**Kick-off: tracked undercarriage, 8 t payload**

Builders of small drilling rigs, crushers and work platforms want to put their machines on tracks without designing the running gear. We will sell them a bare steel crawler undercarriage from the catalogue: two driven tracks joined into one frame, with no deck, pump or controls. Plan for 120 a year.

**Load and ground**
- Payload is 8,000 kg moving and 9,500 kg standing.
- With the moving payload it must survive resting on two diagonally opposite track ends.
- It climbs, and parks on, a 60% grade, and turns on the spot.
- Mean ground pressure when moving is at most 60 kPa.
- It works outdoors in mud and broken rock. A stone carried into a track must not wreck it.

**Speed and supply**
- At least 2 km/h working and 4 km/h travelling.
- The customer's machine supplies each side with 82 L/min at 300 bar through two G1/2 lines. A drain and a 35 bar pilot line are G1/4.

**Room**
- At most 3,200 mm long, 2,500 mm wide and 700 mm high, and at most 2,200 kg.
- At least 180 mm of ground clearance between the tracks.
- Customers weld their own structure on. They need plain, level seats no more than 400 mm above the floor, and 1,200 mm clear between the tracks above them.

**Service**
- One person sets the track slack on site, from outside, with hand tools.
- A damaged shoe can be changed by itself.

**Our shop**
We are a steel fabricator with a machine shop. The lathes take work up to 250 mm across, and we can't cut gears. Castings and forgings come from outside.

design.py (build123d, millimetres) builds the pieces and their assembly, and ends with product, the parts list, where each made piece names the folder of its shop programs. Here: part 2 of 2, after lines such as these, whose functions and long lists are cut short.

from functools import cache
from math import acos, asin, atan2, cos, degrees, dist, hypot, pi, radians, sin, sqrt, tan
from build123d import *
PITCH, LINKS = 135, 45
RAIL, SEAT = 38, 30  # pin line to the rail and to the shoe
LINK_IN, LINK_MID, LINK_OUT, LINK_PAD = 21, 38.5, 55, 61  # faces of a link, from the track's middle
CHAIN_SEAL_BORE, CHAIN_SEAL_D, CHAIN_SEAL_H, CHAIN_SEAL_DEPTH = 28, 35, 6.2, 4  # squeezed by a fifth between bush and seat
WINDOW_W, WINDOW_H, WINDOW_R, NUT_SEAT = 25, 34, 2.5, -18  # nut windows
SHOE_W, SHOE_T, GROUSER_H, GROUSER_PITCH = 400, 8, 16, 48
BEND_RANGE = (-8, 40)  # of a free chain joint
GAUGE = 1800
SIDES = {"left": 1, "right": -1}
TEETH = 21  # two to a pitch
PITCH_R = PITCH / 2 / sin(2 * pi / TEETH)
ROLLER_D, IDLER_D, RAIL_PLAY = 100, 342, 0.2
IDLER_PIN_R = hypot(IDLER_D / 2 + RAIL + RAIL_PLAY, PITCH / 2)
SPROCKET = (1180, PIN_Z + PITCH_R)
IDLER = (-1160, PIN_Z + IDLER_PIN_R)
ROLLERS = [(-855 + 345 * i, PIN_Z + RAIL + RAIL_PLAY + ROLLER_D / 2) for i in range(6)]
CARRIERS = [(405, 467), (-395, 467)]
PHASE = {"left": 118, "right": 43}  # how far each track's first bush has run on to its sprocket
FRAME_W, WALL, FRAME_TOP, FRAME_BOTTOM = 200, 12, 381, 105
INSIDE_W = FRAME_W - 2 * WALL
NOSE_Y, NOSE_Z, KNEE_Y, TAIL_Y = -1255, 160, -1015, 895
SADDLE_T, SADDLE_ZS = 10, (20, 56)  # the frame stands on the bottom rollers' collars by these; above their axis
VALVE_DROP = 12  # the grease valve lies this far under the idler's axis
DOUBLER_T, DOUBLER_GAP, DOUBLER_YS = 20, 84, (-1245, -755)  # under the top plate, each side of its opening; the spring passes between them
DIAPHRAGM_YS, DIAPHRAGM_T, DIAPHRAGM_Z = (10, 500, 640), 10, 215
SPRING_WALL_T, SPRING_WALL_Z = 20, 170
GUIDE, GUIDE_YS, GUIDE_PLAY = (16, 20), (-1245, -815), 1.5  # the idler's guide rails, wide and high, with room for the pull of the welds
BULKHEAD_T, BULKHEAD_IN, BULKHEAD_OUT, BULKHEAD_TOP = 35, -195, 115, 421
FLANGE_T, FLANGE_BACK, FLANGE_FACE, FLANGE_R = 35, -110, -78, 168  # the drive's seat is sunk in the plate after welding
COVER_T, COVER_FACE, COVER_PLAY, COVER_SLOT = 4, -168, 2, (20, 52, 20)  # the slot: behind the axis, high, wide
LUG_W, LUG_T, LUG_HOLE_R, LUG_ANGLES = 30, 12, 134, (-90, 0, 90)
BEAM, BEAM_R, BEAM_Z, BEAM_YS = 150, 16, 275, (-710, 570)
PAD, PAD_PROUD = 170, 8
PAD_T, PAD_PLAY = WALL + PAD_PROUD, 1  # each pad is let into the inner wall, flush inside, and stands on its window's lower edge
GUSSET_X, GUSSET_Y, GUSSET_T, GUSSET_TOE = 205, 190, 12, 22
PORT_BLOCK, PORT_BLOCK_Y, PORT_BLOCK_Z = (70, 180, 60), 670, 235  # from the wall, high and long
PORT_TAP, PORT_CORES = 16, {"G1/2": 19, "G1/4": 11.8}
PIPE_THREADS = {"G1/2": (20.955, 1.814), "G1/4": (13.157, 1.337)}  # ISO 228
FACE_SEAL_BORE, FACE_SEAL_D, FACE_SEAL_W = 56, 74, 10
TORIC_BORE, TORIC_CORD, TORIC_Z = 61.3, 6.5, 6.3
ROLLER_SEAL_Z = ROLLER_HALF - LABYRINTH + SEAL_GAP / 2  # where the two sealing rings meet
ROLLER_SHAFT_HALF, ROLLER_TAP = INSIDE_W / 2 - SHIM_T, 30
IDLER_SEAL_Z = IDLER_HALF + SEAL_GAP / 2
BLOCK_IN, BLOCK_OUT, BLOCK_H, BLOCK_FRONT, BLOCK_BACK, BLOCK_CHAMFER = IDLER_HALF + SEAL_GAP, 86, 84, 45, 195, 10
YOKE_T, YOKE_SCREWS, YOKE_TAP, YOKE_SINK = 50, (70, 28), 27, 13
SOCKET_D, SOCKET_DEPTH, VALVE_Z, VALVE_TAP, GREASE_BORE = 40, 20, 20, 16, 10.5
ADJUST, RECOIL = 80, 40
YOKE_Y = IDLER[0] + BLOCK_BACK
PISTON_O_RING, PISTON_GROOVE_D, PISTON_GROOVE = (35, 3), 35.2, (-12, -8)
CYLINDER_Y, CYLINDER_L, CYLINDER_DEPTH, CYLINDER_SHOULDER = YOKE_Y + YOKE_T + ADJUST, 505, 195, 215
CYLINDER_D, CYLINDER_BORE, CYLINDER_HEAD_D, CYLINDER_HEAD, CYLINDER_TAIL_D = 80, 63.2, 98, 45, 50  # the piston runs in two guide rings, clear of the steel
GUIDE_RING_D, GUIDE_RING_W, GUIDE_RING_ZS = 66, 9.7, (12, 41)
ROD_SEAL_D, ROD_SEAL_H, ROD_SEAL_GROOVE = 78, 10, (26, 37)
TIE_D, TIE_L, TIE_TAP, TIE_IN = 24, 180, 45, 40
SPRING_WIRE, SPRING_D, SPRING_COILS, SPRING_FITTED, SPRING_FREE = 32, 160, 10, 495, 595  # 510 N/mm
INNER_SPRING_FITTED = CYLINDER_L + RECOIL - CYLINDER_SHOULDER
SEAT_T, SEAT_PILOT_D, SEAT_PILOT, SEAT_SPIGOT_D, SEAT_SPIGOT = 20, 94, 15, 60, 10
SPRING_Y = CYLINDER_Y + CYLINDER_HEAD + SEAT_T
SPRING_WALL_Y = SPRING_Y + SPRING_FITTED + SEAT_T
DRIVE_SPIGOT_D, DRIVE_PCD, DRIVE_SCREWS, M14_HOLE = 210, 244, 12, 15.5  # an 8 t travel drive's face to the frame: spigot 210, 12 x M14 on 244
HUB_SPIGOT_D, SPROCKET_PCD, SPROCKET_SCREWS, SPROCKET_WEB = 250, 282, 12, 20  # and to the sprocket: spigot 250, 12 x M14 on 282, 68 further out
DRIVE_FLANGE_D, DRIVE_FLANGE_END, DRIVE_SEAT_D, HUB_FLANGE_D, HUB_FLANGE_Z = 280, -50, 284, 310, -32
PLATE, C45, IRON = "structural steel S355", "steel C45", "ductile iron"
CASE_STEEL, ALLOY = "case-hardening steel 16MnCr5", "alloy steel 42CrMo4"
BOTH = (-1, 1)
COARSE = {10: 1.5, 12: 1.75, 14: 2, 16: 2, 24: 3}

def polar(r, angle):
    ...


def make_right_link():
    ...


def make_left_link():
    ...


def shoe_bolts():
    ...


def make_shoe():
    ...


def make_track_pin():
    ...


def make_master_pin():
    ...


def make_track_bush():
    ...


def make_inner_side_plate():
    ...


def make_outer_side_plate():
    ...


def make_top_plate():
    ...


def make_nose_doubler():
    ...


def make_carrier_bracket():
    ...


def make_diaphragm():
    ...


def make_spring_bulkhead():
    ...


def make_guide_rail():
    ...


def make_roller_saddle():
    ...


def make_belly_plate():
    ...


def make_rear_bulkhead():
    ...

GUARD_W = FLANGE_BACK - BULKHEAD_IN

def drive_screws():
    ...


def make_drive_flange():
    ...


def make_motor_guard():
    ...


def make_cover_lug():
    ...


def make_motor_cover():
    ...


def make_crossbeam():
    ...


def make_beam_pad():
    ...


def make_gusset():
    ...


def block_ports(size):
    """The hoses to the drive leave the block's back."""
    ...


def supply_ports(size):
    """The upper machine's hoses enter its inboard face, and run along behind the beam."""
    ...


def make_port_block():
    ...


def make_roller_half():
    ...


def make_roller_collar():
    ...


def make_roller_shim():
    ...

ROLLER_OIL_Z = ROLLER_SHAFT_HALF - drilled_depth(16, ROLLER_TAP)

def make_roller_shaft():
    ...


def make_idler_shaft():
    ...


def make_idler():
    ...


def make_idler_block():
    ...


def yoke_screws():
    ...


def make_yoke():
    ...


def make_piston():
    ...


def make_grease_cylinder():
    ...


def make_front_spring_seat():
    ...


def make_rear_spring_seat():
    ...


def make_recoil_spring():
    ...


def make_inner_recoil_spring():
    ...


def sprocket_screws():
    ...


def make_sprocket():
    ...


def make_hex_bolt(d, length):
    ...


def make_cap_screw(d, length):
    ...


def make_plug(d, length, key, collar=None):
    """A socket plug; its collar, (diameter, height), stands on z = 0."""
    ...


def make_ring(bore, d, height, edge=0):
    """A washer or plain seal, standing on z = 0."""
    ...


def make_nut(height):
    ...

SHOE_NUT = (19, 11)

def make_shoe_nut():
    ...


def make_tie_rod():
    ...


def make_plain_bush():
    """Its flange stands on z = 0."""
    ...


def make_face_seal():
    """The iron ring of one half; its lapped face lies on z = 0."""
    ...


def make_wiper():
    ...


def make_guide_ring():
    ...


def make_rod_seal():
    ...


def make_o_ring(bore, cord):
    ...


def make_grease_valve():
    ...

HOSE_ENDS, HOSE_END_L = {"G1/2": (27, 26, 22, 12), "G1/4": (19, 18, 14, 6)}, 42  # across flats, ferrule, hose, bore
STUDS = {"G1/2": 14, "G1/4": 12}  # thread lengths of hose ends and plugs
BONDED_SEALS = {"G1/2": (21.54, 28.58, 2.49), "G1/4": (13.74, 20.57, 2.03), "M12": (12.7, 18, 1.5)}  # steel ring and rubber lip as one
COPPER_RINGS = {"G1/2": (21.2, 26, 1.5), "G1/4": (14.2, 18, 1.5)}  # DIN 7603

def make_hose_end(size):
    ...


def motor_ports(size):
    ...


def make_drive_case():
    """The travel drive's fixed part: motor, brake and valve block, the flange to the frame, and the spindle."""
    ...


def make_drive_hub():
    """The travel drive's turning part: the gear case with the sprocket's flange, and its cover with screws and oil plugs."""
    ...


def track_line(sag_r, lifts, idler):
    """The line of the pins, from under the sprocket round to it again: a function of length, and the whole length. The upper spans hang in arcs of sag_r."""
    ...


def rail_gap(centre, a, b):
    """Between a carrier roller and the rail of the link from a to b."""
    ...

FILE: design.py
@cache
def track_joints(run, eased=0):
    """The centres of all joints, with the first bush run mm on to the sprocket and the idler eased back. The sag closes the loop."""
    curve, lifts = 1 / 8000 ** 2, [2, 2]
    for _ in range(40):
        at, whole = track_line(curve ** -0.5, lifts, (IDLER[0] + eased, IDLER[1]))
        s, joints = run, [at(run)]
        for _ in range(LINKS):
            s += PITCH
            for _ in range(5):
                s += PITCH - dist(at(s), joints[-1])
            joints.append(at(s))
        spare = s - run - whole
        errors = [min(rail_gap(c, a, b) for a, b in zip(joints, joints[1:])) - 2 * RAIL_PLAY for c in CARRIERS]
        if max(map(abs, [spare, *errors])) < 1e-4:
            break
        curve, lifts = max(curve + spare / 9e7, curve / 4), [lift - error for lift, error in zip(lifts, errors)]
    return joints[:-1]


def headings(joints):
    return [degrees(atan2(b[1] - a[1], b[0] - a[0])) for a, b in zip(joints, joints[1:] + joints[:1])]


def sprocket_turn(run):
    """Where the first bush stands on the sprocket, from +y."""
    return degrees(run / PITCH_R) - 90


def bends(run, eased=0):
    """Each link's angle to the one before it; the first link's to the sprocket."""
    ways = headings(track_joints(run, eased))
    return [(b - a + 180) % 360 - 180 for a, b in zip([sprocket_turn(run) + 90 + 360 / TEETH, *ways], ways)]


def ground_run(run):
    """How far the shoes on the floor have moved along the frame."""
    return track_joints(run)[-9][0]


# ======== Places

def axle(side, y, z):
    """On a wheel's axis, in the track's middle, with z outward."""
    return Pos(SIDES[side] * GAUGE / 2, y, z) * Rot(0, SIDES[side] * 90, 0)


def lengthwise(side, a, b, y=0, z=0):
    """For a plate that stands along the track, between a and b outward of its middle."""
    return Pos(SIDES[side] * GAUGE / 2 + min(SIDES[side] * a, SIDES[side] * b), y, z) * Plane.YZ.location


def crosswise(side, y, thick):
    """For a plate that stands across the track from y to y + thick, with x outward."""
    s = SIDES[side]
    return Plane((s * GAUGE / 2, y + thick * (s > 0), 0), x_dir=(s, 0, 0), z_dir=(0, -s, 0)).location


def inline(side, y):
    """On the tensioner's axis, with z toward the sprocket."""
    return Pos(SIDES[side] * GAUGE / 2, y, IDLER[1]) * Rot(-90, 0, 0)


if __name__ == "__main__":
    up, spin, over, across = lambda z: Pos(0, 0, z), lambda a: Rot(0, 0, a), Rot(0, 180, 0), Rot(0, 90, 0)
    half_w, half_in = FRAME_W / 2, INSIDE_W / 2
    both_ends = lambda places: [p * end for p in places for end in (Location(), over)]

    # chain
    link_sets = [Pos(s * GAUGE / 2, *joint) * Rot(way, 0, 0) for side, s in SIDES.items()
                 for joint, way in zip(track_joints(PHASE[side]), headings(track_joints(PHASE[side])))]
    pins = [p * Pos(0, PITCH, 0) * across for p in link_sets]
    # rollers and idlers
    rollers = [axle(side, *centre) for side in SIDES for centre in ROLLERS + CARRIERS]
    shims = [lengthwise(side, e * ROLLER_SHAFT_HALF, e * half_in, *centre) * spin(180 * (centre in CARRIERS)) for side in SIDES for centre in ROLLERS + CARRIERS for e in BOTH]
    idlers = [axle(side, *IDLER) for side in SIDES]
    yokes = [inline(side, YOKE_Y) for side in SIDES]
    valve_ports = {side: [inline(side, YOKE_Y) * Pos(end * s * BLOCK_OUT, VALVE_DROP, VALVE_Z) * Rot(0, end * s * 90, 0) for end in (1, -1)] for side, s in SIDES.items()}
    cylinders = [inline(side, CYLINDER_Y) for side in SIDES]
    rear_seats = [inline(side, SPRING_WALL_Y) * over for side in SIDES]
    # drives
    drives = [axle(side, *SPROCKET) for side in SIDES]
    hubs = [axle(side, *SPROCKET) * spin(s * sprocket_turn(PHASE[side]) + 90) for side, s in SIDES.items()]
    housing = lambda side, a, b: lengthwise(side, a, b, *SPROCKET)
    # hose ends: on the motor, then on the port block; the upper one first
    port_blocks = [Plane((s * (GAUGE / 2 - half_w), PORT_BLOCK_Y, PORT_BLOCK_Z), x_dir=(-s, 0, 0), z_dir=(0, 1, 0)).location for s in SIDES.values()]
    from_top = lambda places: sorted(places, key=lambda p: -p.position.Z)
    hose_ports = {size: [p for d, b in zip(drives, port_blocks) for p in from_top([d * Pos(*q) * Rot(90, 0, 0) for q in motor_ports(size)])
                         + from_top([b * q for q in block_ports(size)])] for size in PIPE_THREADS}
    hose_ends = {size: [p * up(BONDED_SEALS[size][2]) for p in places] for size, places in hose_ports.items()}
    plugged = {size: [b * q for b in port_blocks for q in supply_ports(size)] for size in PIPE_THREADS}
    plugs = {size: [p * up(COPPER_RINGS[size][2]) for p in places] for size, places in plugged.items()}
    gussets = [Plane((s * (GAUGE / 2 - half_w), y + way * BEAM / 2, BEAM_Z + s * way * GUSSET_T / 2), x_dir=(-s, 0, 0), z_dir=(0, 0, -s * way)).location
               for s in SIDES.values() for y, way in zip(BEAM_YS, (1, -1))]
    guide_rails = [Pos(s * (GAUGE / 2 + e * (half_in - GUIDE[0] / 2)), sum(GUIDE_YS) / 2, IDLER[1]) * turned * up(BLOCK_H / 2 + GUIDE_PLAY + GUIDE[1] / 2)
                   for s in SIDES.values() for e in BOTH for turned in (over, Location())]

    def copies(piece, places):
        return [place * piece for place in places]

    face_seal = make_face_seal()
    wheel_ends = [p * up(ROLLER_SEAL_Z) for p in both_ends(rollers)] + [p * up(IDLER_SEAL_Z) for p in both_ends(idlers)]

    assembly = Compound(children=[
        *copies(make_crossbeam(), [Pos(0, y, BEAM_Z) for y in BEAM_YS]),  # Crossbeam
        *copies(make_inner_side_plate(), [lengthwise(side, -half_w, -half_in) for side in SIDES]),  # Inner side plate
        *copies(make_outer_side_plate(), [lengthwise(side, half_in, half_w) for side in SIDES]),  # Outer side plate
        *copies(make_top_plate(), [Pos(s * GAUGE / 2, 0, FRAME_TOP - WALL) for s in SIDES.values()]),  # Top plate
        *copies(make_nose_doubler(), [Pos(s * GAUGE / 2, 0, FRAME_TOP - WALL) * turned for s in SIDES.values() for turned in (up(-DOUBLER_T), over)]),  # Nose doubler
        *copies(make_diaphragm(), [crosswise(side, y, DIAPHRAGM_T) for side in SIDES for y in DIAPHRAGM_YS]),  # Diaphragm
        *copies(make_spring_bulkhead(), [crosswise(side, SPRING_WALL_Y, SPRING_WALL_T) for side in SIDES]),  # Spring bulkhead
        *copies(make_belly_plate(), [Pos(s * GAUGE / 2, (ROLLERS[0][0] + ROLLERS[1][0]) / 2, SPRING_WALL_Z) for s in SIDES.values()]),  # Belly plate
        *copies(make_guide_rail(), guide_rails),  # Guide rail
        *copies(make_roller_saddle(), [lengthwise(side, e * (half_in - SADDLE_T), e * half_in, *centre) for side in SIDES for e in BOTH for centre in ROLLERS]),  # Roller saddle
        *copies(make_carrier_bracket(), [lengthwise(side, e * half_in, e * half_w, y, FRAME_TOP) for side in SIDES for e in BOTH for y, _ in CARRIERS]),  # Carrier bracket
        *copies(make_rear_bulkhead(), [crosswise(side, TAIL_Y, BULKHEAD_T) for side in SIDES]),  # Rear bulkhead
        *copies(make_drive_flange(), [d * up(FLANGE_BACK) * spin(90) for d in drives]),  # Drive flange
        *copies(make_motor_guard(), [housing(side, BULKHEAD_IN, BULKHEAD_IN + GUARD_W) for side in SIDES]),  # Motor guard
        *copies(make_cover_lug(), [housing(side, COVER_FACE, COVER_FACE + LUG_T) * spin(a) for side in SIDES for a in LUG_ANGLES]),  # Cover lug
        *copies(make_motor_cover(), [housing(side, COVER_FACE - COVER_T, COVER_FACE) for side in SIDES]),  # Motor cover
        *copies(make_hex_bolt(10, 16), [d * Pos(*polar(LUG_HOLE_R, 90 + a), COVER_FACE - COVER_T) * over for d in drives for a in LUG_ANGLES]),  # Motor cover bolt, thread lock
        *copies(make_beam_pad(), [lengthwise(side, -half_in - PAD_T, -half_in, y, BEAM_Z) for side in SIDES for y in BEAM_YS]),  # Beam pad
        *copies(make_gusset(), gussets),  # Gusset
        *copies(make_port_block(), port_blocks),  # Port block

        *copies(make_right_link(), link_sets),  # Right link
        *copies(make_left_link(), link_sets),  # Left link
        *copies(make_track_bush(), [p * across for p in link_sets]),  # Track bush
        *copies(make_track_pin(), [p for k, p in enumerate(pins, 1) if k % LINKS]),  # Track pin
        *copies(make_master_pin(), [pins[LINKS - 1], pins[-1] * over]),  # Master pin
        *copies(make_ring(CHAIN_SEAL_BORE, CHAIN_SEAL_D, CHAIN_SEAL_H, 0.5), [p * up(LINK_MID + (CHAIN_SEAL_DEPTH - CHAIN_SEAL_H) / 2) for p in both_ends(pins)]),  # Chain seal
        *copies(make_shoe(), [p * up(-SEAT) for p in link_sets]),  # Shoe
        *copies(make_hex_bolt(12, 35), [p * Pos(x, y, -SEAT - SHOE_T) * over for p in link_sets for x, y in shoe_bolts()]),  # Shoe bolt
        *copies(make_shoe_nut(), [p * Pos(x, y, NUT_SEAT) for p in link_sets for x, y in shoe_bolts()]),  # Shoe nut

        *copies(make_roller_half(), both_ends(rollers)),  # Roller half
        *copies(make_roller_shaft(), rollers),  # Roller shaft
        *copies(make_roller_collar(), both_ends(rollers)),  # Roller collar
        *copies(make_roller_shim(), shims),  # Roller shim
        *copies(make_plain_bush(), [p * up(-FACE_SEAL_W) for p in wheel_ends]),  # Plain bush
        *copies(face_seal, [p * over for p in wheel_ends]),  # Turning seal ring
        *copies(face_seal, wheel_ends),  # Fixed seal ring
        *copies(make_o_ring(TORIC_BORE, TORIC_CORD), [p * up(way * TORIC_Z) for way in BOTH for p in wheel_ends]),  # Toric ring
        *copies(make_plug(10, 10, 5), [p * up(ROLLER_OIL_Z) for p in rollers] + [p * up(BLOCK_OUT - 1) for p in idlers]),  # Shaft oil plug
        *copies(make_ring(17, 30, 3), [p * up(half_w) for p in both_ends(rollers)]),  # Roller washer
        *copies(make_hex_bolt(16, 40), [p * up(half_w + 3) for p in both_ends(rollers)]),  # Roller bolt

        *copies(make_idler(), idlers),  # Idler
        *copies(make_idler_shaft(), idlers),  # Idler shaft
        *copies(make_idler_block(), both_ends(idlers)),  # Idler block
        *copies(make_yoke(), yokes),  # Yoke
        *copies(make_cap_screw(12, 60), [p * Pos(x, y, YOKE_T - YOKE_SINK) for p in yokes for x, y in yoke_screws()]),  # Yoke screw
        *copies(make_ring(*BONDED_SEALS["M12"]), [ports[0] for ports in valve_ports.values()]),  # Grease valve seal
        *copies(make_grease_valve(), [ports[0] * up(BONDED_SEALS["M12"][2]) for ports in valve_ports.values()]),  # Grease valve
        *copies(make_plug(12, 10, 6), [ports[1] for ports in valve_ports.values()]),  # Grease plug
        *copies(make_piston(), [p * up(YOKE_T) for p in yokes]),  # Piston
        *copies(make_o_ring(*PISTON_O_RING), [p * up(YOKE_T + sum(PISTON_GROOVE) / 2) for p in yokes]),  # Piston O ring
        *copies(make_grease_cylinder(), cylinders),  # Grease cylinder
        *copies(make_rod_seal(), [p * up(ROD_SEAL_GROOVE[0]) for p in cylinders]),  # Piston seal
        *copies(make_wiper(), cylinders),  # Piston wiper
        *copies(make_guide_ring(), [p * up(z + 0.1) for p in cylinders for z in GUIDE_RING_ZS]),  # Piston guide ring
        *copies(make_front_spring_seat(), [p * up(CYLINDER_HEAD) for p in cylinders]),  # Front spring seat
        *copies(make_recoil_spring(), [inline(side, SPRING_Y) for side in SIDES]),  # Recoil spring
        *copies(make_inner_recoil_spring(), [p * up(CYLINDER_SHOULDER) for p in cylinders]),  # Inner recoil spring
        *copies(make_rear_spring_seat(), rear_seats),  # Rear spring seat
        *copies(make_tie_rod(), [p * up(CYLINDER_L - TIE_IN + TIE_L) for p in cylinders]),  # Tie rod
        *copies(make_nut(21.5), [inline(side, SPRING_WALL_Y + SEAT_SPIGOT) for side in SIDES]),  # Tie rod nut
        *copies(make_nut(12), [inline(side, SPRING_WALL_Y + SEAT_SPIGOT + 21.5) for side in SIDES]),  # Tie rod lock nut

        *copies(make_drive_case(), drives),  # Travel drive case
        *copies(make_drive_hub(), hubs),  # Travel drive hub
        *copies(make_cap_screw(14, 55), [d * Pos(x, y, FLANGE_BACK) * over for d in drives for x, y in drive_screws()]),  # Drive screw
        *copies(make_sprocket(), hubs),  # Sprocket
        *copies(make_cap_screw(14, 40), [h * Pos(x, y, SPROCKET_WEB / 2) for h in hubs for x, y in sprocket_screws()]),  # Sprocket screw
        *copies(make_ring(*BONDED_SEALS["G1/2"]), hose_ports["G1/2"]),  # Working hose seal
        *copies(make_ring(*BONDED_SEALS["G1/4"]), hose_ports["G1/4"]),  # Small hose seal
        *copies(make_hose_end("G1/2"), hose_ends["G1/2"]),  # Working hose end
        *copies(make_hose_end("G1/4"), hose_ends["G1/4"]),  # Small hose end
        *copies(make_ring(*COPPER_RINGS["G1/2"]), plugged["G1/2"]),  # Working port ring
        *copies(make_ring(*COPPER_RINGS["G1/4"]), plugged["G1/4"]),  # Small port ring
        *copies(make_plug(PIPE_THREADS["G1/2"][0], STUDS["G1/2"], 10, (26, 4)), plugs["G1/2"]),  # Working port plug
        *copies(make_plug(PIPE_THREADS["G1/4"][0], STUDS["G1/4"], 6, (18, 3)), plugs["G1/4"]),  # Small port plug
    ])

    # ---- what each piece is
    PAINT, DARK, BRIGHT, SHOE_GREY, DRIVE_GREY = "#505453 paint", "#26282b paint", "steel", "#7b7f86 paint", "#85868a paint"
    made = {
        (PLATE, "#7d817d paint"): ["Crossbeam"],
        (PLATE, PAINT): ["Inner side plate", "Outer side plate", "Top plate", "Nose doubler", "Diaphragm", "Spring bulkhead", "Belly plate", "Guide rail", "Roller saddle", "Carrier bracket",
                         "Rear bulkhead", "Drive flange", "Motor guard", "Cover lug", "Motor cover", "Beam pad", "Gusset", "Port block"],
        (PLATE, DARK): ["Idler block", "Yoke", "Roller collar"],
        (PLATE, "zinc steel"): ["Roller shim"],
        (ALLOY, "#45474b paint"): ["Right link", "Left link"],
        (ALLOY, DARK): ["Idler", "Sprocket"],
        (ALLOY, BRIGHT): ["Track pin", "Master pin", "Idler shaft"],
        (C45, DARK): ["Roller half", "Front spring seat", "Rear spring seat", "Grease cylinder"],
        (C45, BRIGHT): ["Roller shaft"],
        (C45, "chrome"): ["Piston"],
        (CASE_STEEL, BRIGHT): ["Track bush"],
        ("spring steel", DARK): ["Recoil spring", "Inner recoil spring"],  # 60Si2Mn bar, coiled hot, tempered to 1570 MPa, ground at its ends, shot peened and preset
    }

    def thread(male, d, pitch, start, end):
        return {"male": male, "d": d, "pitch": pitch, "from": list(start), "to": list(end)}

    def bought(name, material, finish, **more):
        return {"bought": name, "material": material, "finish": finish, **more}

    def screwed_in(name, d, pitch, length):
        return bought(name, "mild steel S235", "zinc steel", threads=[thread(True, d, pitch, (0, 0, 0), (0, 0, -length))])

    def bonded_seal(size):
        return bought(f"bonded seal {size}, {' x '.join(map(str, BONDED_SEALS[size]))}, nitrile, 400 bar", "mild steel S235", "zinc steel")

    def copper_ring(size):
        bore, d, thick = COPPER_RINGS[size]
        return bought(f"flat sealing ring DIN 7603 {bore:.0f} x {d} x {thick}, copper, for {size}", "copper", "copper")

    TRAVEL_DRIVE = ("hydraulic travel drive for 8 t crawlers, 11700 N m: two-speed axial piston motor 53 / 27 cm3, 300 bar, with counterbalance valve and "
                    "spring-applied brake 280 N m, in a planetary gearbox 53 to 1 with its own bearings, face seal and oil")
    FACE_SEAL = "duo-cone face seal 56 x 74 x 20, NBR"
    pieces = {name: {"folder": name.lower().replace(" ", "_"), "material": material, "finish": finish} for (material, finish), names in made.items() for name in names}
    pieces.update({
        # shoes come bare and are painted on the chain, so the bolts clamp steel on steel
        "Shoe": bought("triple-grouser track shoe 400 for 135 mm chain, M12 on 76 x 100 x 46, rolled boron steel, 44 HRC", ALLOY, SHOE_GREY),
        "Shoe bolt": {"bought": "ISO4017 M12x35", "finish": SHOE_GREY},  # class 12.9
        "Shoe nut": bought("square track nut M12, class 12", C45, "blackened steel", threads=[thread(False, 12, 1.75, (0, 0, 0), (0, 0, SHOE_NUT[1]))]),
        "Chain seal": bought("track joint seal ring 28 x 35 x 6.2, polyurethane", "TPU", "#c9822a plastic"),
        "Roller bolt": {"bought": "ISO4017 M16x40", "finish": "blackened steel"},  # class 10.9, with thread lock
        "Roller washer": {"bought": "ISO7089 M16"},
        "Motor cover bolt, thread lock": {"bought": "ISO4017 M10x16", "finish": PAINT},
        "Shaft oil plug": {"bought": "ISO4026 M10x10"},  # set in thread sealant after the oil is filled
        "Plain bush": bought("flanged bronze plain bush 40 x 46 x 40, flange 54 x 3, with oil grooves", "phosphor bronze", "bronze"),
        "Turning seal ring": bought(FACE_SEAL, "cast iron", "steel", grams=55),
        "Fixed seal ring": bought(FACE_SEAL, "cast iron", "steel", grams=55),
        "Toric ring": bought("toric ring 61.3 x 6.5 of the duo-cone seal, NBR", "rubber NBR", "black rubber"),
        "Yoke screw": {"bought": "ISO4762 M12x60"},  # all socket screws are class 12.9, with thread lock
        "Grease valve": screwed_in("track adjuster grease valve M12x1.5 with ball check and nipple", 12, 1.5, 14),
        "Grease valve seal": bonded_seal("M12"),
        "Grease plug": screwed_in("taper screw plug DIN906 M12x1.5, steel, hexagon socket 6", 12, 1.5, 10),
        "Piston seal": bought("hydraulic rod seal 63 x 78 x 10, polyurethane u-cup, 400 bar", "TPU", "blue", grams=16),
        "Piston wiper": bought("hydraulic rod wiper 63 x 71 x 5, polyurethane", "TPU", "blue", grams=5),
        "Piston guide ring": bought("hydraulic guide strip 9.7 x 1.5 for rod 63, bronze-filled PTFE", "PTFE", "#5c4a38 plastic", grams=8, flexible=True),
        "Piston O ring": {"bought": "ORING 35x3", "material": "rubber NBR"},
        "Tie rod": {"bought": "ROD M24x180"},  # class 8.8, with thread lock in the cylinder
        "Tie rod nut": {"bought": "ISO4032 M24"},
        "Tie rod lock nut": {"bought": "ISO4035 M24"},
        "Drive screw": {"bought": "ISO4762 M14x55"},
        "Sprocket screw": {"bought": "ISO4762 M14x40"},
        "Small port plug": screwed_in("screw plug DIN908 G1/4, steel, hexagon socket 6", *PIPE_THREADS["G1/4"], STUDS["G1/4"]),
        "Working port plug": screwed_in("screw plug DIN908 G1/2, steel, hexagon socket 10", *PIPE_THREADS["G1/2"], STUDS["G1/2"]),
        "Working hose end": screwed_in("crimped hydraulic hose end DN12, G1/2 male swivel, 350 bar", *PIPE_THREADS["G1/2"], STUDS["G1/2"]),
        "Small hose end": screwed_in("crimped hydraulic hose end DN6, G1/4 male swivel, 400 bar", *PIPE_THREADS["G1/4"], STUDS["G1/4"]),
        "Working hose seal": bonded_seal("G1/2"),
        "Small hose seal": bonded_seal("G1/4"),
        "Working port ring": copper_ring("G1/2"),
        "Small port ring": copper_ring("G1/4"),
        "Travel drive case": bought(TRAVEL_DRIVE, IRON, DRIVE_GREY, grams=38000, threads=[
            *(thread(False, 14, COARSE[14], (x, y, FLANGE_FACE), (x, y, DRIVE_FLANGE_END)) for x, y in drive_screws()),
            *(thread(False, *PIPE_THREADS[size], (x, y, z), (x, y + PORT_TAP, z)) for size in PIPE_THREADS for x, y, z in motor_ports(size))]),
        "Travel drive hub": bought(TRAVEL_DRIVE, IRON, DRIVE_GREY, grams=44000, threads=[thread(False, 14, COARSE[14], (x, y, -SPROCKET_WEB / 2), (x, y, HUB_FLANGE_Z)) for x, y in sprocket_screws()]),
    })

    # ---- bodies, joints, joins and order, side by side
    X, Y, Z = (lambda way=1: [way, 0, 0]), (lambda way=1: [0, way, 0]), (lambda way=1: [0, 0, way])
    bodies, joints, joins, loops, stops, springs, motor_drives, cables = {"frame": []}, [], [], [], [], [], [], []
    frame_order, order = [], []

    def put(names, way=None, travel=None):
        names = [names] if isinstance(names, str) else names
        return {"put": names, "from": list(way), "travel": travel} if way else {"put": names}

    def built_aside(name, steps, way=None, travel=None):
        return [{"group": name, "steps": steps}, put("@" + name, way, travel)]

    def join(how, names, others):
        joins.extend([a, b, how] for a in ([names] if isinstance(names, str) else names) for b in ([others] if isinstance(others, str) else others))

    def joint(name, kind, on, place, axis, members, **more):
        bodies[name] = members
        joints.append({"name": name, "type": kind, "on": on, "moves": name, "at": list(place), "axis": axis, **more})

    def wheel_parts(n):
        """The bushes of the nth roller or idler, and the turning and the fixed halves of its seals, each as (iron ring, toric ring); the outer one first."""
        ends = (2 * n - 1, 2 * n)
        return ([f"Plain bush-{i}" for i in ends], [(f"Turning seal ring-{i}", f"Toric ring-{i}") for i in ends],
                [(f"Fixed seal ring-{i}", f"Toric ring-{len(wheel_ends) + i}") for i in ends])

    def seal_half(half, seat, way, travel):
        """The toric ring is rolled on to the iron one, and both are pressed in past the seat's lip."""
        ring, rubber = half
        join("press", rubber, [ring, seat])
        return built_aside(ring.lower(), [put(ring), put(rubber, X(-way[0]), 15)], way, travel)

    for k, (side, s) in enumerate(SIDES.items()):
        x, out, inward = s * GAUGE / 2, X(s), X(-s)
        one = lambda name: f"{name}-{k + 1}"
        some = lambda name, count: [f"{name}-{k * count + i + 1}" for i in range(count)]

        # the side frame, MAG welded with 6 mm fillets. The seams on both faces of the rear bulkhead, the top plate's along the doublers,
        # and those round the pads and the beams' ends are bevelled and welded right through; bevels and beads are left out
        walls, rails, brackets, pads = [one("Inner side plate"), one("Outer side plate")], some("Guide rail", 4), some("Carrier bracket", 4), some("Beam pad", 2)
        cross_walls, lugs = [*some("Diaphragm", len(DIAPHRAGM_YS)), one("Spring bulkhead")], some("Cover lug", len(LUG_ANGLES))
        saddles = some("Roller saddle", 2 * len(ROLLERS))  # each is set by a plug in its bolt hole while it is welded
        doublers = some("Nose doubler", 2)  # welded all round while the top plate lies on the bench
        inner_fittings, outer_fittings = rails[:2] + saddles[:len(ROLLERS)], rails[2:] + saddles[len(ROLLERS):]
        behind_pad = [name for name, y in zip(cross_walls, DIAPHRAGM_YS) if abs(y - BEAM_YS[1]) < PAD / 2]
        beside_pad = [name for name in cross_walls if name not in behind_pad]
        for wall, webs, fittings, uprights in zip(walls, (beside_pad, cross_walls), (inner_fittings, outer_fittings), (brackets[:2], brackets[2:])):
            join("weld", wall, [one("Top plate"), one("Rear bulkhead"), one("Belly plate"), *webs, *fittings, *uprights])
        join("weld", pads[1], behind_pad)
        join("weld", one("Top plate"), [*cross_walls, one("Rear bulkhead"), *doublers])
        join("weld", one("Drive flange"), [one("Rear bulkhead"), one("Motor guard")])
        join("weld", one("Motor guard"), [one("Rear bulkhead"), *lugs])
        join("weld", walls[0], pads)  # from both sides while the wall lies on the bench: an 8 mm fillet outside, ground flush inside
        join("weld", walls[0], one("Port block"))  # above, below and behind; it comes last, so that the torch gets all round the rear beam
        join("weld", walls[0], some("Gusset", 2))
        for i in range(2):
            join("weld", f"Crossbeam-{i + 1}", [pads[i], some("Gusset", 2)[i]])
        frame_order.append([
            put(walls[0]), put(pads, inward, 40), put(rails[:2], out, 40), *built_aside(f"{side} top plate", [put(one("Top plate")), put(doublers, Z(-1), 40)], out, 200),
            put([*cross_walls, one("Belly plate")], Z(-1), 300), put(saddles[:len(ROLLERS)], out, 200),
            *built_aside(f"{side} outer wall", [put(walls[1]), put(outer_fittings, inward, 40)], out, 80),
            put(brackets, Z(), 40), put(one("Rear bulkhead"), Y(), 40), put(one("Drive flange"), Y(), 40), put(one("Motor guard"), inward, 130),
            put(lugs, inward, 60)])

        # rollers
        count = len(ROLLERS + CARRIERS)
        for i, centre in enumerate(ROLLERS + CARRIERS):
            n, carrier = k * count + i + 1, i >= len(ROLLERS)
            name = f"{side} carrier roller {i - len(ROLLERS) + 1}" if carrier else f"{side} bottom roller {i + 1}"
            halves, collars = ([f"{piece}-{2 * n - 1}", f"{piece}-{2 * n}"] for piece in ("Roller half", "Roller collar"))
            (bushes, turning, fixed), shaft = wheel_parts(n), f"Roller shaft-{n}"
            joint(name, "hinge", "frame", (x, *centre), X(), [*halves, *bushes, *turning[0], *turning[1]])
            join("weld", *halves)  # all round and oil-tight, before hardening
            steps = [put(halves[0]), put(halves[1], inward, 20)]
            for e, way in enumerate((out, inward)):
                join("press", halves[e], bushes[e])
                join("press", collars[e], shaft)
                steps += [put(bushes[e], way, 60), *seal_half(turning[e], halves[e], way, 20)]
            steps.append(put(shaft, out, 180))
            for e, way in enumerate((out, inward)):
                steps += built_aside(f"{name} end {e + 1}", [put(collars[e]), *seal_half(fixed[e], collars[e], X(-way[0]), 25)], way, 35)
            order += built_aside(name, [*steps, put(f"Shaft oil plug-{n}", out, 60)], Z(1 if carrier else -1), 130)  # the oil is drawn in by vacuum
        for e, way in enumerate((out, inward)):
            order += [put(some(piece, 2 * count)[e::2], way, 150) for piece in ("Roller washer", "Roller bolt")]
        forks = some("Roller shim", 2 * count)
        order += [put(forks[:2 * len(ROLLERS)], Z(-1), 90), put(forks[2 * len(ROLLERS):], Z(), 90)]

        # travel drive and sprocket
        sprocket, unit = f"{side} sprocket", [one("Travel drive case"), one("Travel drive hub")]
        joint(sprocket, "hinge", "frame", (x, *SPROCKET), X(), [one("Sprocket"), unit[1], *some("Sprocket screw", SPROCKET_SCREWS)])
        # The torque is the first speed's, 253 N m x 53 less an eighth in losses, at 168 degrees a second; the speed is the second's, at half that torque
        motor_drives.append({"joint": sprocket, "by": unit, "rated": 11700, "peak": 11700, "speed": 330, "brake": True})
        order += [put(unit, out, 320), put(some("Drive screw", DRIVE_SCREWS), inward, 220), put(one("Sprocket"), out, 210), put(some("Sprocket screw", SPROCKET_SCREWS), out, 190)]

        # Supply, from the upper machine: 82 L/min at 300 bar to each motor through two G1/2 working lines (A and B);
        # G1/4 case drain, under 3 bar; G1/4 pilot for the second speed, 35 bar. With the valves centred the brakes set by their springs.
        for size, line in (("G1/4", "Small"), ("G1/2", "Working")):
            ends = hose_ends[size][4 * k:4 * k + 4]
            ways = [(p * up(1)).position - p.position for p in ends]
            tips = [(p * up(HOSE_END_L)).position for p in ends]
            for names, at_supply in ((some(f"{line} hose seal", 4), some(f"{line} port ring", 2)), (some(f"{line} hose end", 4), some(f"{line} port plug", 2))):
                order += [{"put": names[i:i + 2], "path": [list(ways[i] * 16), list(ways[i] * 16 + Vector(inward) * 150)]} for i in (0, 2)] + [put(at_supply, inward, 20)]
            cables += [{"d": HOSE_ENDS[size][2], "finish": "black rubber", "through": [["frame", list(tips[i]), Y(-1)], ["frame", list(tips[i + 2]), Y(-1)]]} for i in range(2)]
        order += [put(one("Motor cover"), inward, 100), put(some("Motor cover bolt, thread lock", len(LUG_ANGLES)), inward, 100)]

        # tensioner and idler. The adjuster has 50 mm more stroke forward, which only a worn chain lets it use; the chain is its only stop there
        recoil, adjuster, n = f"{side} recoil", f"{side} track adjuster", len(rollers) + k + 1
        (bushes, turning, fixed), blocks, guide_rings = wheel_parts(n), some("Idler block", 2), some("Piston guide ring", 2)
        joint(recoil, "slide", "frame", (x, SPRING_WALL_Y, IDLER[1]), Y(), [*map(one, ("Grease cylinder", "Piston seal", "Piston wiper", "Front spring seat", "Tie rod", "Tie rod nut", "Tie rod lock nut")),
                                                                              *guide_rings], range=[0, RECOIL])
        joint(adjuster, "slide", recoil, (x, CYLINDER_Y, IDLER[1]), Y(), [*map(one, ("Piston", "Piston O ring", "Yoke", "Idler shaft", "Grease valve", "Grease valve seal", "Grease plug")),
                                                                            *blocks, *fixed[0], *fixed[1], *some("Yoke screw", 4), f"Shaft oil plug-{n}"],
              range=[0, ADJUST], holds_by="load")  # grease, trapped by the valve's ball check, holds it against the chain
        joint(f"{side} idler", "hinge", adjuster, (x, *IDLER), X(), [one("Idler"), *bushes, *turning[0], *turning[1]])
        stops += [{"joint": recoil, "at": 0, "between": [one("Tie rod nut"), one("Rear spring seat")]}, {"joint": recoil, "at": RECOIL, "between": [one("Grease cylinder"), one("Rear spring seat")]},
                  {"joint": adjuster, "at": ADJUST, "between": [one("Yoke"), one("Grease cylinder")]}]
        for spring, y, length in (("Recoil spring", SPRING_Y, SPRING_FITTED), ("Inner recoil spring", CYLINDER_Y + CYLINDER_SHOULDER, INNER_SPRING_FITTED)):
            springs.append({"copy": one(spring), "from": [recoil, [x, y, IDLER[1]]], "to": ["frame", [x, y + length, IDLER[1]]]})
        join("press", one("Idler"), bushes)
        join("press", one("Yoke"), one("Piston"))
        join("press", one("Grease cylinder"), [one("Piston seal"), one("Piston wiper")])  # each is folded into its groove, which it grips with its rim
        order += built_aside(f"{side} spring unit", [
            put(one("Grease cylinder")), put(guide_rings[1], Y(-1), 60), put(one("Piston seal"), Y(-1), 50), put(guide_rings[0], Y(-1), 30), put(one("Piston wiper"), Y(-1), 20),
            put(one("Tie rod"), Y(), 60), put(one("Front spring seat"), Y(), 620), put(one("Inner recoil spring"), Y(), 450), put(one("Recoil spring"), Y(), 600),
            put(one("Rear spring seat"), Y(), 120), put(one("Tie rod nut"), Y(), 60), put(one("Tie rod lock nut"), Y(), 40)], Y(-1), 1120)
        steps = [put(one("Idler"))]
        for e, way in enumerate((out, inward)):
            join("press", blocks[e], one("Idler shaft"))
            steps += [put(bushes[e], way, 60), *seal_half(turning[e], one("Idler"), way, 20)]
        steps.append(put(one("Idler shaft"), out, 160))
        for e, way in enumerate((out, inward)):
            steps += built_aside(f"{side} idler block {e + 1}", [put(blocks[e]), *seal_half(fixed[e], blocks[e], X(-way[0]), 25)], way, 55)
        piston = built_aside(f"{side} piston", [put(one("Piston")), put(one("Piston O ring"), Y(-1), 15)], Y(), 30)
        steps += [put(f"Shaft oil plug-{n}", out, 20), *built_aside(f"{side} yoke", [put(one("Yoke")), *piston, put(one("Grease plug"), inward, 20)], Y(), 30),
                  put(some("Yoke screw", 4), Y(), 70)]
        order += [*built_aside(f"{side} idler unit", steps, Y(-1), 560), put(one("Grease valve seal"), out, 40), put(one("Grease valve"), out, 40)]

        centres, angles, ways = track_joints(PHASE[side]), bends(PHASE[side]), headings(track_joints(PHASE[side]))
        track_pins, shoe_steps = [*some("Track pin", LINKS - 1), one("Master pin")], []
        for i in range(LINKS):
            n, name, outward = k * LINKS + i + 1, f"{side} link {i + 1}", [0, *polar(1, ways[i] - 90)]
            links, bush, shoe, seals = [f"Right link-{n}", f"Left link-{n}"], f"Track bush-{n}", f"Shoe-{n}", [f"Chain seal-{2 * n - 1}", f"Chain seal-{2 * n}"]
            bolts, nuts = ([f"{piece}-{4 * n - j}" for j in range(4)] for piece in ("Shoe bolt", "Shoe nut"))
            joint(name, "hinge", f"{side} link {i}" if i else sprocket, (x, *centres[i]), X(), [*links, bush, track_pins[i], shoe, *seals, *bolts, *nuts],
                  range=[limit - angles[i] for limit in BEND_RANGE] if i else [-BEND_RANGE[1], 0], limp=True)
            join("press", links, [bush, track_pins[i]])
            order += built_aside(name, [put(bush), put(links[0], X(), 30), put(links[1], X(-1), 30), put(seals[0], X(-1), 12), put(seals[1], X(), 12)], outward, 90)
            shoe_steps += [put(nuts[0::2], X(), SHOE_W / 2), put(nuts[1::2], X(-1), SHOE_W / 2), put(shoe, outward, 50), put(bolts, outward, 50)]
        loops.append({"between": [f"{side} link {LINKS}", f"{side} link 1"], "at": [x, *centres[0]], "axis": X()})
        order += [put(track_pins[:-1], out, 130), put(track_pins[-1], out, 130), *shoe_steps]

    order = [*built_aside("right side frame", frame_order[1]), put(["Crossbeam-1", "Crossbeam-2"], X(), 40), *built_aside("left side frame", frame_order[0], X(), 40),
             put([f"Gusset-{i + 1}" for i in range(4)], Z(), 130), *(put(f"Port block-{k}", X(-s), 110) for k, s in enumerate(SIDES.values(), 1)), *order]

    def track_pose(side, run, eased=0):
        start, now = bends(PHASE[side]), bends(PHASE[side] + run, eased)
        laid = ground_run(PHASE[side] + run) - ground_run(PHASE[side])
        pose = {f"{side} link {i + 1}": round(b - a, 7) for i, (a, b) in enumerate(zip(start, now))}
        pose.update({f"{side} bottom roller {i + 1}": degrees(laid / (ROLLER_D / 2)) for i in range(len(ROLLERS))})
        pose.update({f"{side} carrier roller {i + 1}": degrees(laid / (ROLLER_D / 2)) for i in range(len(CARRIERS))})
        return {**pose, f"{side} sprocket": degrees(run / PITCH_R), f"{side} idler": degrees(run / IDLER_PIN_R), f"{side} track adjuster": eased, "roll": laid}

    def beat(run, eased, seconds):
        return {"move": {**track_pose("right", run, eased), **track_pose("left", run, eased)}, "seconds": seconds, "steady": True}

    STRIDE, STRIDES = 6, 90
    show = [beat(STRIDE * i, 0, 0.025) for i in [*range(1, STRIDES), *range(STRIDES, -1, -1)]]
    show += [beat(0, i / 4, 0.03) for i in [*range(1, 24), *range(24, -1, -1)]]

    PAYLOAD_KG, STANDING_KG = 8000, 9500
    product = {
        "name": "Steel crawler track undercarriage, 8 t",
        "yearly": 120,
        "pieces": pieces, "bodies": bodies, "joins": joins, "joints": joints, "loops": loops, "stops": stops, "springs": springs,
        "drives": motor_drives, "cables": cables, "order": order, "show": show,
        "rolls": {"along": Y(-1), "wheels": []},
        "tools": [{"on": "Crossbeam-1", "at": [0, BEAM_YS[0], BEAM_Z + BEAM / 2], "payload_kg": PAYLOAD_KG / 2},
                  {"on": "Crossbeam-2", "at": [0, BEAM_YS[1], BEAM_Z + BEAM / 2], "payload_kg": PAYLOAD_KG / 2}],
        "carries": [{"on": ["Crossbeam-1", "Crossbeam-2"], "newtons": STANDING_KG * 9.81}],
        "spec": {"grams": 1830000,
                 "size": [2200, 2890, 610], "use": "vehicle, outdoor", "mates": [["Port block-1", "G1/2"], ["Port block-1", "G1/4"]]},
    }
